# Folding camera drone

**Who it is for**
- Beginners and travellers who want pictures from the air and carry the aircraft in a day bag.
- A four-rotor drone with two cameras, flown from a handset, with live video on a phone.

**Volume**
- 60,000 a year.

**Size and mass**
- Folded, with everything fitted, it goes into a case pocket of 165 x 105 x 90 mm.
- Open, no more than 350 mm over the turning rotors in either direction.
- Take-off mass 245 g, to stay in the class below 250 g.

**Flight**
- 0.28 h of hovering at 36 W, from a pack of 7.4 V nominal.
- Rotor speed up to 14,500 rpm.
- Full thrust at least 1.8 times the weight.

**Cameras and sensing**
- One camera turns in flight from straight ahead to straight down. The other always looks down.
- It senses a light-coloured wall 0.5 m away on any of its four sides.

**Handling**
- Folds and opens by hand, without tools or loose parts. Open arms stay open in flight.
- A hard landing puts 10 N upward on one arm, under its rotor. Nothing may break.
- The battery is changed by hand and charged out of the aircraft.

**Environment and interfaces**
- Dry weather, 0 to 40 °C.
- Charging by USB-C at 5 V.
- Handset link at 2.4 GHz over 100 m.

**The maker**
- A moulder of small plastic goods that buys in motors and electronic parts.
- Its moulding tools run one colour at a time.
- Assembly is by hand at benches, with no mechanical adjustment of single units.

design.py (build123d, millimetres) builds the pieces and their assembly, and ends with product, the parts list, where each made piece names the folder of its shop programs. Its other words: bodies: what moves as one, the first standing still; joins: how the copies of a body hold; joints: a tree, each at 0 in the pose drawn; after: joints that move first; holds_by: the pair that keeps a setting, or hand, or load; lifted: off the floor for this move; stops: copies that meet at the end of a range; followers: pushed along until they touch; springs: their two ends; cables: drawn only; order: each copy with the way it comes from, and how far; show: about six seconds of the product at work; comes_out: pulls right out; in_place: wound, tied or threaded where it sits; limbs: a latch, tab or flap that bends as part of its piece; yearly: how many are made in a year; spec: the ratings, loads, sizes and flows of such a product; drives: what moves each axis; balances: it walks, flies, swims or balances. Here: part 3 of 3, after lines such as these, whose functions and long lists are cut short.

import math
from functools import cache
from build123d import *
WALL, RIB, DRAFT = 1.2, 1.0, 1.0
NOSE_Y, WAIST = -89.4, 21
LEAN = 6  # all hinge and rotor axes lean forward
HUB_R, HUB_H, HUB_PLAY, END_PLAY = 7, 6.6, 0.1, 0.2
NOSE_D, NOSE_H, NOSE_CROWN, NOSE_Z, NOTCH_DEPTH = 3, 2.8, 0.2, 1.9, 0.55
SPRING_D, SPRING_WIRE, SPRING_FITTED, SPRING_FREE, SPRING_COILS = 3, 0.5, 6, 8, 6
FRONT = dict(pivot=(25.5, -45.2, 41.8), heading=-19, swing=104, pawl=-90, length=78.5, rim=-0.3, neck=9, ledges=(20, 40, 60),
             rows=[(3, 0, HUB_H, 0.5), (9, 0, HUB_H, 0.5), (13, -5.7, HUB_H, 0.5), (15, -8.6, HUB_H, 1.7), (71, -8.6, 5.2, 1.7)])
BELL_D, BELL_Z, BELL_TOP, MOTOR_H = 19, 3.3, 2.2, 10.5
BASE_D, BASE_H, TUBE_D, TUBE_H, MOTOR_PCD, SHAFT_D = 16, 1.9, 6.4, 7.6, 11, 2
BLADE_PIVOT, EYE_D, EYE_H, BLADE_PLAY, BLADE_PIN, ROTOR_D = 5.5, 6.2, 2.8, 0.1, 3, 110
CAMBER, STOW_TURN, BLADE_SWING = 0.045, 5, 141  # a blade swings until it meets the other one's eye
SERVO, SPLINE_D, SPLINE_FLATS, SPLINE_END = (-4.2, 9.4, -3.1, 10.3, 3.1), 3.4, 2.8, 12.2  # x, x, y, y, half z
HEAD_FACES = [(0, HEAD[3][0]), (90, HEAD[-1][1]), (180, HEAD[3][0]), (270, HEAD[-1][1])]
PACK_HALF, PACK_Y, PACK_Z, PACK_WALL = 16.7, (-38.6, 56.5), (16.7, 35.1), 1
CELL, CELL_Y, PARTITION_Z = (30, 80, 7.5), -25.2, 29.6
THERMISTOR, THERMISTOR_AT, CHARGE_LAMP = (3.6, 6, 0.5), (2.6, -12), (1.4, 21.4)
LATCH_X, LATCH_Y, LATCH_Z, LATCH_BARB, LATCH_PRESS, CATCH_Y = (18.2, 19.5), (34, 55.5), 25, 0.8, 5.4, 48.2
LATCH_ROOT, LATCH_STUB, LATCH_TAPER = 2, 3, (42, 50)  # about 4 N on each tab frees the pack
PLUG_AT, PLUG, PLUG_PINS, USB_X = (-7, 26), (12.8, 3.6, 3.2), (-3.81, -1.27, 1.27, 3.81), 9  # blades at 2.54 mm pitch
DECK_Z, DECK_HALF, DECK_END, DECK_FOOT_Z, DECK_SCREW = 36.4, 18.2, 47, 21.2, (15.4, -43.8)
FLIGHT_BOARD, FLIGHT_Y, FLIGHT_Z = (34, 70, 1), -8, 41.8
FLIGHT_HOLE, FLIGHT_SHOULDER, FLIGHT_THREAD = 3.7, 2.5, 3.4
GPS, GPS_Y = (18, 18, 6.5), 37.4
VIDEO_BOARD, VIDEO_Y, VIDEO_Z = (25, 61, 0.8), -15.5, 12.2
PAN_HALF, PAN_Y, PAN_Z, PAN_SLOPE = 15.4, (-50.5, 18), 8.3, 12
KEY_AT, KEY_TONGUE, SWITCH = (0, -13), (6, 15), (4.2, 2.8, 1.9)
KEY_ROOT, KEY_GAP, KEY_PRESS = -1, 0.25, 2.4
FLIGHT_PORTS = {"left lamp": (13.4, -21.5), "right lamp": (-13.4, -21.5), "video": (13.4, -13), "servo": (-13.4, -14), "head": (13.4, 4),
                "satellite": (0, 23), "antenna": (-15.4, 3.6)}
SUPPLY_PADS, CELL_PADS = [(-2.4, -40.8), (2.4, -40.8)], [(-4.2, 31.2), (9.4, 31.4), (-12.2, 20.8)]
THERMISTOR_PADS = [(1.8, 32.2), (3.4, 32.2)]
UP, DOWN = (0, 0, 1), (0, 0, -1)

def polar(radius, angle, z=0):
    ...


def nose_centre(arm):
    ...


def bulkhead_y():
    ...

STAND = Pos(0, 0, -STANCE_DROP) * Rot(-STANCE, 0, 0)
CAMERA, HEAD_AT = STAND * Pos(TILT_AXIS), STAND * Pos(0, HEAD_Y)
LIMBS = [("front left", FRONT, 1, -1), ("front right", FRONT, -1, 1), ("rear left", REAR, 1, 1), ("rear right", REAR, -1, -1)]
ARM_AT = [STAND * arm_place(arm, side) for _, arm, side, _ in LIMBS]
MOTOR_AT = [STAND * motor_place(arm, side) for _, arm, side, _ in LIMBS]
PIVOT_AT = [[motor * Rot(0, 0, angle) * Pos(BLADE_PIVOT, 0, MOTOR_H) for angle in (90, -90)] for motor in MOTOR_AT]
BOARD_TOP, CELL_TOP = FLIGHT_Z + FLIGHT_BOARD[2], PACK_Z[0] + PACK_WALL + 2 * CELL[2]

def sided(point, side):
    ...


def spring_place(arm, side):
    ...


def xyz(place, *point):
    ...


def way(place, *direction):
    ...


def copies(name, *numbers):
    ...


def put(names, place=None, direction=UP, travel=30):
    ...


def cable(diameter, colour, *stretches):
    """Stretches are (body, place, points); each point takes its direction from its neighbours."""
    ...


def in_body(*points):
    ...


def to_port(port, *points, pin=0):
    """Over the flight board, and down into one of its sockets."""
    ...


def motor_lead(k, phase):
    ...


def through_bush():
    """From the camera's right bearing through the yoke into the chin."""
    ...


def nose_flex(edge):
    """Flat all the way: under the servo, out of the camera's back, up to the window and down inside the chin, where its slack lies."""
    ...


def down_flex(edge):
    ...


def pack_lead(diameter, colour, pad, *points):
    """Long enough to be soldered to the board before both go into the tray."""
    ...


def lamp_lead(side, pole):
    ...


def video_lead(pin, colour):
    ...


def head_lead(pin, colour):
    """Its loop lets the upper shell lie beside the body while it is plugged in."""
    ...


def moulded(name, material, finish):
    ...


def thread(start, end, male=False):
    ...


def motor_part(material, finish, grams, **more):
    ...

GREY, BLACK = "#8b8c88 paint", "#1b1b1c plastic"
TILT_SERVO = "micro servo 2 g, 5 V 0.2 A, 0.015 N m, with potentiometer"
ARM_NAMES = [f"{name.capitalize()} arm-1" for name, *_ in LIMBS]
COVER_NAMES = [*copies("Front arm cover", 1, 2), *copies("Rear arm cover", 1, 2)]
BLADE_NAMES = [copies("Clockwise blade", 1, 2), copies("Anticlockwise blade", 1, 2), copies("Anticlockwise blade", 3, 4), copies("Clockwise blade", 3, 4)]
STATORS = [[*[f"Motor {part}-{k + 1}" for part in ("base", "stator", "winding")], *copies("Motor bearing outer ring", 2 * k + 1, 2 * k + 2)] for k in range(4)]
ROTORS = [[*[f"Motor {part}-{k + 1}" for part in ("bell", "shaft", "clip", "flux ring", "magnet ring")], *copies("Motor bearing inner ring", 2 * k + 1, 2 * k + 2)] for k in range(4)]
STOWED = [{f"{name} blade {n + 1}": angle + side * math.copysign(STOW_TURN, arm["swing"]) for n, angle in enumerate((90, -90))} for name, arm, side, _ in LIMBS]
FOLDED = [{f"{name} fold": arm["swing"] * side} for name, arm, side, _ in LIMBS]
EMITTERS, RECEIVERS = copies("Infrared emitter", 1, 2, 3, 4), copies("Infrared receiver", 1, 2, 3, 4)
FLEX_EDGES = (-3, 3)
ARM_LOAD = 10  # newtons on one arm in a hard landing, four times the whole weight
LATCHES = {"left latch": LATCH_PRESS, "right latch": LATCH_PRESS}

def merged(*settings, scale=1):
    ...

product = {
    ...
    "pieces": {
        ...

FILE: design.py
        **{key: value for name in ("Deck", "Yoke", "Drum cap", "Camera front", "Camera back", "Head cap", "Head base") for key, value in moulded(name, "ABS", BLACK).items()},
        **moulded("Battery tray", "ABS", "#7d7e7b plastic"), **moulded("Battery lid", "ABS", "#7d7e7b plastic"),
        **moulded("Nose panel", "PC", "#2c2e2d plastic"),
        **moulded("Left lamp lens", "PC", "#4fd0ee plastic"), **moulded("Right lamp lens", "PC", "#4fd0ee plastic"),
        **moulded("Lens", "PC", "#4f9a66 plastic"), **moulded("Head dome", "PC", "#5a78e0 plastic"),
        **moulded("Servo horn", "acetal (POM)", "white plastic"), **moulded("Pivot bush", "acetal (POM)", "white plastic"),
        **moulded("Detent pawl", "acetal (POM)", "white plastic"),
        **moulded("Anticlockwise blade", "PA6-GF30", "#b9bab8 plastic"), **moulded("Clockwise blade", "PA6-GF30", "#b9bab8 plastic"),
        "Camera window": {"folder": "camera_window", "material": "PC", "finish": "#14261a plastic"},
        "Detent spring": {"folder": "detent_spring", "material": "spring steel", "finish": "steel"},
        **{name: {"folder": name.lower().replace(" ", "_"), "material": "FR4", "finish": "green plastic"}
           for name in ("Flight board", "Video board", "Head board", "Battery board", "Lamp board")},
        "Motor base": motor_part("aluminium", "aluminium", 1.1, threads=[thread(polar(MOTOR_PCD / 2, a), polar(MOTOR_PCD / 2, a, BASE_H)) for a in (0, 120, 240)]),
        "Motor stator": motor_part("electrical steel", "#4f7a45 paint", 1.7),
        "Motor winding": motor_part("copper", "copper", 1.4),
        "Motor bell": motor_part("aluminium", "chrome", 1.8, threads=[thread((0, y, MOTOR_H), (0, y, MOTOR_H - BELL_TOP)) for y in (BLADE_PIVOT, -BLADE_PIVOT)]),
        "Motor flux ring": motor_part("steel", "zinc steel", 1.95),
        "Motor magnet ring": motor_part("NdFeB", "nickel", 0.8),
        "Motor shaft": motor_part("steel", "steel", 0.27),
        "Motor clip": motor_part("steel", "blackened steel", 0.02),
        "Motor bearing outer ring": motor_part("steel", "steel", 0.12),
        "Motor bearing inner ring": motor_part("steel", "steel", 0.07),
        "Servo case": {"bought": TILT_SERVO, "material": "ABS", "finish": "#27408b plastic", "grams": 1.9},
        "Servo output": {"bought": TILT_SERVO, "material": "acetal", "finish": "white plastic", "grams": 0.1},
        "Camera module": {"bought": "camera module OV2640, 8 x 8, 2.8 V 0.14 W, with 24-way flex, 100 long overall", "material": "PC", "finish": "#16321f plastic", "grams": 0.7},
        "Down camera module": {"bought": "camera module OV2640, 8 x 8, 2.8 V 0.14 W, with 24-way flex, 18.5 long overall", "material": "PC", "finish": "#16321f plastic", "grams": 0.5},
        "Camera pad": {"bought": "double-sided foam tape, 7 x 7 x 1", "material": "foam", "finish": "black plastic", "grams": 0.01},
        "Satellite module": {"bought": "GPS receiver module 18 x 18 with patch antenna and QMC5883L compass, UART and I2C, 3.3 V 0.1 W", "material": "ceramic",
                             "finish": "#c9a48a plastic", "grams": 6},
        "Aerial": {"bought": "wire aerial 2.4 GHz, solid core, 0.8 x 31", "material": "copper", "finish": "grey plastic", "grams": 0.08},
        "Infrared emitter": {"bought": "side-looking infrared LED VSMB2943SL, 940 nm, 1.35 V 100 mA pulsed", "material": "epoxy", "finish": "clear", "grams": 0.02},
        "Infrared receiver": {"bought": "infrared receiver TSSP58038, 38 kHz, 3.3 V 1 mA", "material": "epoxy", "finish": "black plastic", "grams": 0.25},
        "Cell thermistor": {"bought": "film thermistor NTC 10k, B 3435, with leads", "material": "polyimide", "finish": "#b5651d plastic", "grams": 0.03},

        "Cell": {"bought": "lithium polymer pouch cell 753080, 3.7 V 1.6 Ah 25C", "material": "aluminium laminate", "finish": "aluminium", "grams": 37},
        "Battery plug": {"bought": "battery plug with panel latches, 4 blades at 2.54 mm, 8 A a blade", "material": "PA6", "finish": "black plastic", "grams": 0.7},
        "Battery socket": {"bought": "battery socket, 4 ways at 2.54 mm, 8 A a way", "material": "PA6", "finish": "black plastic", "grams": 0.5},
        "Head plug": {"bought": "stacking pin header 2 x 3 at 2 mm, 1 A", "material": "brass", "finish": "brass", "grams": 0.3},  # its nylon bodies keep the pins apart
        "Head socket": {"bought": "panel socket 2 x 3 at 2 mm with lead, 1 A", "material": "PA6", "finish": "black plastic", "grams": 0.3},
        "Power switch": {"bought": "tactile switch KMR2, 4.2 x 2.8, 32 V 50 mA", "material": "steel", "finish": "steel", "grams": 0.05},
        "Grommet": {"bought": "damping grommet 5.2 x 5.2 for a 3.7 hole, 20 Shore A", "material": "silicone", "finish": "#3f6fd0 rubber", "grams": 0.05},
        "Hub ring": {"bought": "ORING 5.5x1", "material": "rubber NBR"},
        "Strain relief": {"bought": "bead of neutral-cure silicone adhesive", "material": "silicone adhesive", "finish": "white plastic", "grams": 0.05},
        "Blade screw": {"bought": "propeller shoulder screw M1.6, shoulder 3 x 3, with locking patch", "material": "steel", "finish": "blackened steel", "grams": 0.3,
                        "threads": [thread((0, 0, 0), (0, 0, -2), True)]},
        "Motor screw": {"bought": "washer-head screw M1.6 x 3, head 4, with nylon locking patch", "material": "steel", "finish": "blackened steel", "grams": 0.1,
                        "threads": [thread((0, 0, 0), (0, 0, -3), True)]},
        "Board screw": {"bought": "thread-forming shoulder screw 1.7 x 3.4, shoulder 2.5 x 4.8", "material": "steel", "finish": "zinc steel", "grams": 0.33,
                        "threads": [{**thread((0, 0, 0), (0, 0, -FLIGHT_THREAD), True), "d": 1.7, "pitch": -0.64}]},
        **{name: {"bought": "TAPPING 1.7x5"} for name in ("Deck screw", "Yoke screw", "Camera screw", "Horn screw")},
        **{name: {"bought": "TAPPING 1.7x6"} for name in ("Shell screw", "Belly screw", "Head screw")},
    },
    "bodies": {
        "frame": ["Lower shell-1"],
        **{f"{name} arm": [ARM_NAMES[k], COVER_NAMES[k], *STATORS[k], *copies("Motor screw", 3 * k + 1, 3 * k + 2, 3 * k + 3)] for k, (name, *_) in enumerate(LIMBS)},
        **{f"{name} rotor": [*ROTORS[k], *copies("Blade screw", 2 * k + 1, 2 * k + 2)] for k, (name, *_) in enumerate(LIMBS)},
        **{f"{name} blade {n + 1}": [BLADE_NAMES[k][n]] for k, (name, *_) in enumerate(LIMBS) for n in range(2)},
        **{f"{name} pawl": [f"Detent pawl-{k + 1}"] for k, (name, *_) in enumerate(LIMBS)},
        "camera": ["Camera front-1", "Camera back-1", "Camera window-1", "Camera module-1", "Servo case-1", *copies("Lens", 1, 2), *copies("Camera screw", 1, 2)],
        "battery": ["Battery tray-1", "Battery lid-1", "Battery board-1", "Battery socket-1", *copies("Cell", 1, 2), "Cell thermistor-1"],
    },
    "joins": [
        *[[name, "Upper shell-1", "glue"] for name in ("Nose panel-1", "Left lamp lens-1", "Right lamp lens-1")],
        *[[name, "Lower shell-1", "glue"] for name in copies("Lamp board", 1, 2)],
        *[[name, "Flight board-1", "glue"] for name in copies("Strain relief", 1, 2, 3, 4)],
        *[[cover, arm, "glue"] for cover, arm in zip(COVER_NAMES, ARM_NAMES)],  # solvent cement, all along both edges
        ["Head socket-1", "Upper shell-1", "glue"], ["Aerial-1", "Flight board-1", "solder"],
        *[[name, "Head board-1", "solder"] for name in ("Head plug-1", *EMITTERS, *RECEIVERS)],
        ["Head plug-1", "Head socket-1", "press"],  # the head is plugged in by hand, and its sprung contacts hold it
        ["Head dome-1", "Head cap-1", "glue"], *[[name, "Head cap-1", "glue"] for name in copies("Lens", 3, 4, 5, 6)],
        ["Battery plug-1", "Deck-1", "snap"], ["Battery socket-1", "Battery board-1", "solder"],
        ["Power switch-1", "Video board-1", "solder"], ["Camera pad-1", "Video board-1", "glue"], ["Down camera module-1", "Camera pad-1", "glue"],
        ["Camera module-1", "Camera front-1", "glue"], ["Camera window-1", "Camera front-1", "glue"], *[[name, "Camera front-1", "glue"] for name in copies("Lens", 1, 2)],
        ["Pivot bush-1", "Yoke-1", "press"], *[[name, "Yoke-1", "press"] for name in copies("Drum cap", 1, 2)],
        ["Battery lid-1", "Battery tray-1", "weld"],  # ultrasonic weld; its energy director is left out
        ["Cell-1", "Battery tray-1", "glue"], ["Cell-2", "Cell-1", "glue"], ["Cell thermistor-1", "Cell-2", "glue"], ["Satellite module-1", "Deck-1", "glue"],  # tape
    ],
    "joints": [
        # Hubs, rings and pawls run in silicone grease, which is left out
        *[{"name": f"{name} fold", "type": "hinge", "on": "frame", "moves": f"{name} arm", "at": xyz(ARM_AT[k], 0, 0, HUB_H / 2), "axis": way(ARM_AT[k], *UP),
           "range": sorted((0, arm["swing"] * side)), "lifted": True, "holds_by": [f"Detent pawl-{k + 1}", ARM_NAMES[k]],
           "after": merged(STOWED[k], STOWED[k + 2], FOLDED[k + 2]) if arm is FRONT else STOWED[k]} for k, (name, arm, side, _) in enumerate(LIMBS)],
        *[{"name": f"{name} detent", "type": "slide", "on": "frame", "moves": f"{name} pawl", "at": xyz(STAND, sided(nose_centre(arm), side)),
           "axis": way(spring_place(arm, side), *UP), "range": [0, NOTCH_DEPTH + 0.1]} for name, arm, side, _ in LIMBS],
        *[{"name": f"{name} rotor", "type": "hinge", "on": f"{name} arm", "moves": f"{name} rotor", "at": xyz(MOTOR_AT[k], 0, 0, TUBE_H / 2), "axis": way(MOTOR_AT[k], *UP)}
          for k, (name, *_) in enumerate(LIMBS)],
        # The blades swing freely; turning flings them out.
        *[{"name": f"{name} blade {n + 1}", "type": "hinge", "on": f"{name} rotor", "moves": f"{name} blade {n + 1}", "at": xyz(PIVOT_AT[k][n], 0, 0, EYE_H / 2),
           "axis": way(MOTOR_AT[k], *UP), "range": [-BLADE_SWING, BLADE_SWING], "holds_by": "load"} for k, (name, *_) in enumerate(LIMBS) for n in range(2)],
        {"name": "camera tilt", "type": "hinge", "on": "frame", "moves": "camera", "at": xyz(CAMERA, 0, 0, 0), "axis": [1, 0, 0], "range": [0, 90 + LEAN]},  # straight down, though the body hovers nose-up
        # The battery is charged out of the aircraft.
        {"name": "battery", "type": "slide", "on": "frame", "moves": "battery", "at": xyz(STAND, 0, 0, PLUG_AT[1]), "axis": way(STAND, 0, 1, 0), "range": [0, 95],
         "comes_out": True, "after": LATCHES, "holds_by": ["Battery tray-1", "Lower shell-1"]},
    ],
    "limbs": [
        *[{"name": name, "of": "Battery tray-1", "box": [[min(side * (PACK_HALF + 0.4), side * WAIST), LATCH_Y[0] + 0.5, PACK_Z[0] - 0.5],
                                                        [max(side * (PACK_HALF + 0.4), side * WAIST), LATCH_Y[1] + 0.5, LATCH_Z + 0.5]],
           "at": [side * (LATCH_X[1] - LATCH_ROOT / 2), LATCH_Y[0], (PACK_Z[0] + LATCH_Z) / 2], "axis": [0, 0, side], "range": [0, LATCH_PRESS]} for name, side in zip(LATCHES, (1, -1))],
        # The key's last 0.25 mm are the stroke of the switch.
        {"name": "power key", "of": "Belly cover-1", "at": [KEY_AT[0], KEY_ROOT, PAN_Z + WALL / 2], "axis": [-1, 0, 0], "range": [0, KEY_PRESS],
         "box": [[KEY_AT[0] - KEY_TONGUE[0] / 2 - 0.3, KEY_ROOT - KEY_TONGUE[1] - 0.3, PAN_Z - 1], [KEY_AT[0] + KEY_TONGUE[0] / 2 + 0.3, KEY_ROOT - 0.1, VIDEO_Z - 1]]},
    ],
    "stops": [
        *[{"joint": f"{name} fold", "at": angle, "between": [ARM_NAMES[k], "Lower shell-1"]} for k, (name, arm, side, _) in enumerate(LIMBS) for angle in (0, arm["swing"] * side)],
        {"joint": "battery", "at": 0, "between": ["Battery tray-1", "Deck-1"]},
    ],
    "followers": [{"joint": f"{name} detent", "between": [f"Detent pawl-{k + 1}", ARM_NAMES[k]], "toward": -1} for k, (name, *_) in enumerate(LIMBS)],
    "springs": [{"copy": f"Detent spring-{k + 1}", "from": ["frame", xyz(spring_place(arm, side), 0, 0, SPRING_FITTED)], "to": [f"{name} pawl", xyz(spring_place(arm, side), 0, 0, 0)]}
                for k, (name, arm, side, _) in enumerate(LIMBS)],
    "drives": [
        *[{"joint": f"{name} rotor", "by": [f"Motor stator-{k + 1}", f"Motor bell-{k + 1}"], "rated": 0.008, "peak": 0.012, "speed": 87000} for k, (name, *_) in enumerate(LIMBS)],
        {"joint": "camera tilt", "by": ["Servo output-1", "Servo case-1"], "rated": 0.008, "peak": 0.015, "speed": 60},
    ],
    "balances": True,
    # Each rotor lifts 0.63 N at 10,100 rpm and 5.2 mN m, and 1.3 N at 14,500 rpm and 10.5 mN m, where the controller limits it.
    # Rails: 7.4 V from the two cells, 4.8 A hovering and 13.5 A at most, through a 15 A fuse, the protection switches, the battery socket and plug
    #   and two 18 AWG wires to the flight board; 5 V 1 A from its step-down converter, behind the power latch, for servo, lamps and video board;
    #   from that, 3.3 V 80 mA for processor, motor controllers, sensors and radio, and a second 3.3 V 60 mA for head and satellite module;
    #   3.3 V 0.45 A from the video board's step-down converter, with 2.8 and 1.2 V for the cameras; 5 V 1 A by USB-C into the battery board's charger.
    # Motors: each has a sensorless controller, a shunt and three P- and N-channel MOSFET pairs of 12 A on the flight board,
    #   by three 26 AWG leads through arm and hub; no brakes or encoders.
    # Servo: a timer output and 5 V, by a three-core lead through the pivot bush. Cameras: by their flexes to the video board.
    # Head: four leads to its socket. Satellite module and compass: six-core lead. Lamps: two leads each, switched by a transistor.
    # Power key: on the video board, by the five leads of its harness. Off, the latch leaves every rail dead, and resistors hold the bridges open.
    # A stop from the radio ends the throttle pulses, and all bridges open.
    "cables": [
        *[motor_lead(k, phase) for k in range(4) for phase in range(3)],
        *[cable(1.9, colour, in_body((pin, bulkhead_y() - PLUG[2] - 1.4, PLUG_AT[1]), (pin, -47.4, 29.5), (pin, -46, 34.4), (x, y - 0.5, 39.2), (x, y, FLIGHT_Z)))
          for colour, pin, (x, y) in zip(("red", "black"), (PLUG_AT[0] - 2.54, PLUG_AT[0] + 2.54), SUPPLY_PADS)],
        pack_lead(1.9, "red", CELL_PADS[0], (12, CELL_Y + 0.2, 31), (11.4, -27.2, 30.9), (7, -28.3, 29), (-1, -28.3, 29.2)),
        pack_lead(0.8, "white", CELL_PADS[1], (-2, CELL_Y + 0.2, 32), (-1.6, -26.6, 32.8), (1, -27.4, 33.9), (7, -28, 33.6)),
        pack_lead(1.9, "black", CELL_PADS[2], (-7, CELL_Y + 0.2, 31), (-8, -27.2, 31.2), (-12.6, -28.3, 29.4), (-13, -28.3, 23.6)),
        *[pack_lead(0.4, "black", (x, z), (x, THERMISTOR_AT[1] - THERMISTOR[1] / 2, CELL_TOP + 0.25), (x, CELL_Y - 0.4, CELL_TOP + 0.25)) for x, z in THERMISTOR_PADS],
        cable(0.3, "silver", ("battery", STAND, [(CELL_PADS[1][0], CELL_Y + y, CELL_TOP - CELL[2] * z) for y, z in ((0.2, 1.5), (-0.2, 1), (0.2, 0.5))])),  # welded tabs, in series
        *[lamp_lead(side, pole) for side in (1, -1) for pole in range(2)],
        cable(1, "orange", ("camera", CAMERA, [(SERVO[0], 1.5, 0.4), (-8, 0.8, 0.2), (-10.5, 0, 0)]), through_bush(),
              to_port("servo", (-13, -54, 28), (-10, -49, 40.6), (-9.5, -42, 47.3), (-10, -22, 47.5), (-12.4, FLIGHT_PORTS["servo"][1] - 3, 47.3))),
        *[flex(edge) for flex in (nose_flex, down_flex) for edge in FLEX_EDGES],
        *[video_lead(pin - 2, colour) for pin, colour in enumerate(("red", "black", "white", "yellow", "blue"))],
        *[head_lead(pin, colour) for pin, colour in enumerate(("red", "black", "white", "yellow"))],
        cable(1.2, "white", in_body((0, GPS_Y - GPS[1] / 2 + 1, DECK_Z + WALL + 1), (0, 27.9, 38.8), (0, 27.7, 41), (0, 27.7, 45.9), (0, 25.4, 47.4)), to_port("satellite")),
    ],
    "order": [
        put("Lower shell-1"),
        {"group": "camera mount", "steps": [
            put("Yoke-1"),
            {"group": "camera", "steps": [
                put("Camera front-1"), put(copies("Lens", 1, 2), CAMERA, (0, -1, 0), 6), put("Camera window-1", CAMERA, (0, -1, 0), 6), put("Camera module-1", CAMERA, (0, 1, 0), 12),
                {"group": "camera back", "steps": [put("Camera back-1"), put(["Servo case-1", "Servo output-1"], CAMERA, (0, -1, 0), 15)]},
                put("@camera back", CAMERA, (0, 1, 0), 12), put(copies("Camera screw", 1, 2), CAMERA, (0, 1, 0), 18)]},
            put("@camera", CAMERA, (0, -1, 0)), put("Servo horn-1", CAMERA, (1, 0, 0), 10), put("Horn screw-1", CAMERA, (1, 0, 0), 10), put("Pivot bush-1", CAMERA, (-1, 0, 0), 10),
            put("Drum cap-1", CAMERA, (1, 0, 0), 8), put("Drum cap-2", CAMERA, (-1, 0, 0), 8)]},
        put("@camera mount", STAND, (0, -1, 0), 35), put(copies("Yoke screw", 1, 2), STAND, (0, 1, 0), 8),
        # Both flexes are plugged into the open face of the video board before the cover comes
        {"group": "video board", "steps": [put("Video board-1"), put(["Power switch-1", "Camera pad-1"], STAND, DOWN, 6), put("Down camera module-1", STAND, DOWN, 8)]},
        put("@video board", STAND, DOWN, 10), put("Belly cover-1", STAND, DOWN, 12), put(copies("Belly screw", 1, 2), STAND, DOWN, 14),
        put(copies("Lamp board", 1, 2), STAND, UP, 10),
        {"group": "deck", "steps": [put("Deck-1"), put("Battery plug-1", STAND, (0, -1, 0), 15), put("Satellite module-1", STAND, UP, 10)]},
        put("@deck", STAND), put(copies("Deck screw", 1, 2), STAND, UP, 35),
        {"group": "flight board", "steps": [put("Flight board-1"), put(copies("Grommet", 1, 2, 3, 4), STAND, UP, 8), put("Aerial-1", STAND, UP, 6)]},
        put("@flight board", STAND, UP, 12), put(copies("Board screw", 1, 2, 3, 4), STAND, UP, 14),
        *[step for k, (name, arm, side, _) in enumerate(LIMBS) for step in (
            {"group": f"{name} arm", "steps": [
                put(ARM_NAMES[k]), put([*STATORS[k], *ROTORS[k]], ARM_AT[k], UP, 16), put(copies("Motor screw", 3 * k + 1, 3 * k + 2, 3 * k + 3), ARM_AT[k], DOWN, 40),
                put(COVER_NAMES[k], ARM_AT[k], DOWN, 42)]},
            # A pawl is loaded with its spring on the bench, and drops slack into its channel; the hub then comes down over its nose
            {"group": f"{name} detent", "steps": [put(f"Detent pawl-{k + 1}"), put(f"Detent spring-{k + 1}", STAND, (1, 0, 0), 5)]}, put(f"@{name} detent", STAND, UP, 14),
            put(f"@{name} arm", ARM_AT[k], UP, 40), put(f"Hub ring-{k + 1}", ARM_AT[k], UP, 10))],
        {**put(copies("Strain relief", 1, 2, 3, 4)), "in_place": "poured"},
        {"group": "upper shell", "steps": [
            put("Upper shell-1"), put("Left lamp lens-1", STAND, (1, 0, 0), 8), put("Right lamp lens-1", STAND, (-1, 0, 0), 8), put("Nose panel-1", STAND, (0, 1, 0), 6),
            put("Head socket-1", STAND, UP, 12)]},
        put("@upper shell", STAND, UP, 35), put(copies("Shell screw", *range(1, 9)), STAND, DOWN, 45),
        *[step for k in range(4) for step in (put(BLADE_NAMES[k], MOTOR_AT[k], UP, 10), put(copies("Blade screw", 2 * k + 1, 2 * k + 2), MOTOR_AT[k], UP, 10))],
        {"group": "head", "steps": [
            put("Head cap-1"), put("Head dome-1", STAND, DOWN, 12), *[put(f"Lens-{k + 3}", STAND, polar(1, angle), 5) for k, (angle, _) in enumerate(HEAD_FACES)],
            {"group": "head board", "steps": [put("Head board-1"), put(EMITTERS, STAND, UP, 6), put("Head plug-1", STAND, DOWN, 6), put(RECEIVERS, STAND, DOWN, 18)]},
            put("@head board", STAND, DOWN, 10),
            put("Head base-1", STAND, DOWN, 22), put(copies("Head screw", 1, 2), STAND, DOWN, 20)]},
        put("@head", STAND, UP, 15),
        {"group": "battery", "steps": [
            put("Battery tray-1"),
            # Board and cells are wired together on the bench, and go in as one
            {"group": "battery core", "steps": [
                put("Cell-1"), put("Cell-2", STAND, UP, 10), put("Cell thermistor-1", STAND, UP, 4), put("Battery board-1", STAND, (0, -1, 0), 10),
                put("Battery socket-1", STAND, (0, -1, 0), 6)]},
            put("@battery core", STAND, UP, 22), put("Battery lid-1", STAND, UP, 10)]},
        put("@battery", STAND, (0, 1, 0), 100),
    ],
    "show": [
        {"move": {**{f"{name} rotor": 1080 * turn for name, _, _, turn in LIMBS}, "camera tilt": 90 + LEAN}, "seconds": 1.8, "steady": True},
        {"move": {**{f"{name} rotor": 1800 * turn for name, _, _, turn in LIMBS}, "camera tilt": 0}, "seconds": 1.2, "steady": True},
        {"move": merged(*STOWED), "seconds": 0.6},
        {"move": merged(*FOLDED[2:]), "seconds": 0.9},
        {"move": merged(*FOLDED[:2]), "seconds": 0.9},
        {"move": merged(*FOLDED[:2], scale=0), "seconds": 0.7},
        {"move": merged(*FOLDED[2:], scale=0), "seconds": 0.7},
        {"move": merged(*STOWED, scale=0), "seconds": 0.5},
    ],
    "spec": {"grams": 245, "volts": 7.4, "watts": 36, "run_hours": 0.28, "rpm": 14500,
             "loads": [{"on": f"Motor base-{k + 1}", "newtons": ARM_LOAD, "way": way(MOTOR_AT[k], *UP), "at": xyz(MOTOR_AT[k], 0, 0, 0)} for k in (0, 2)]},
}
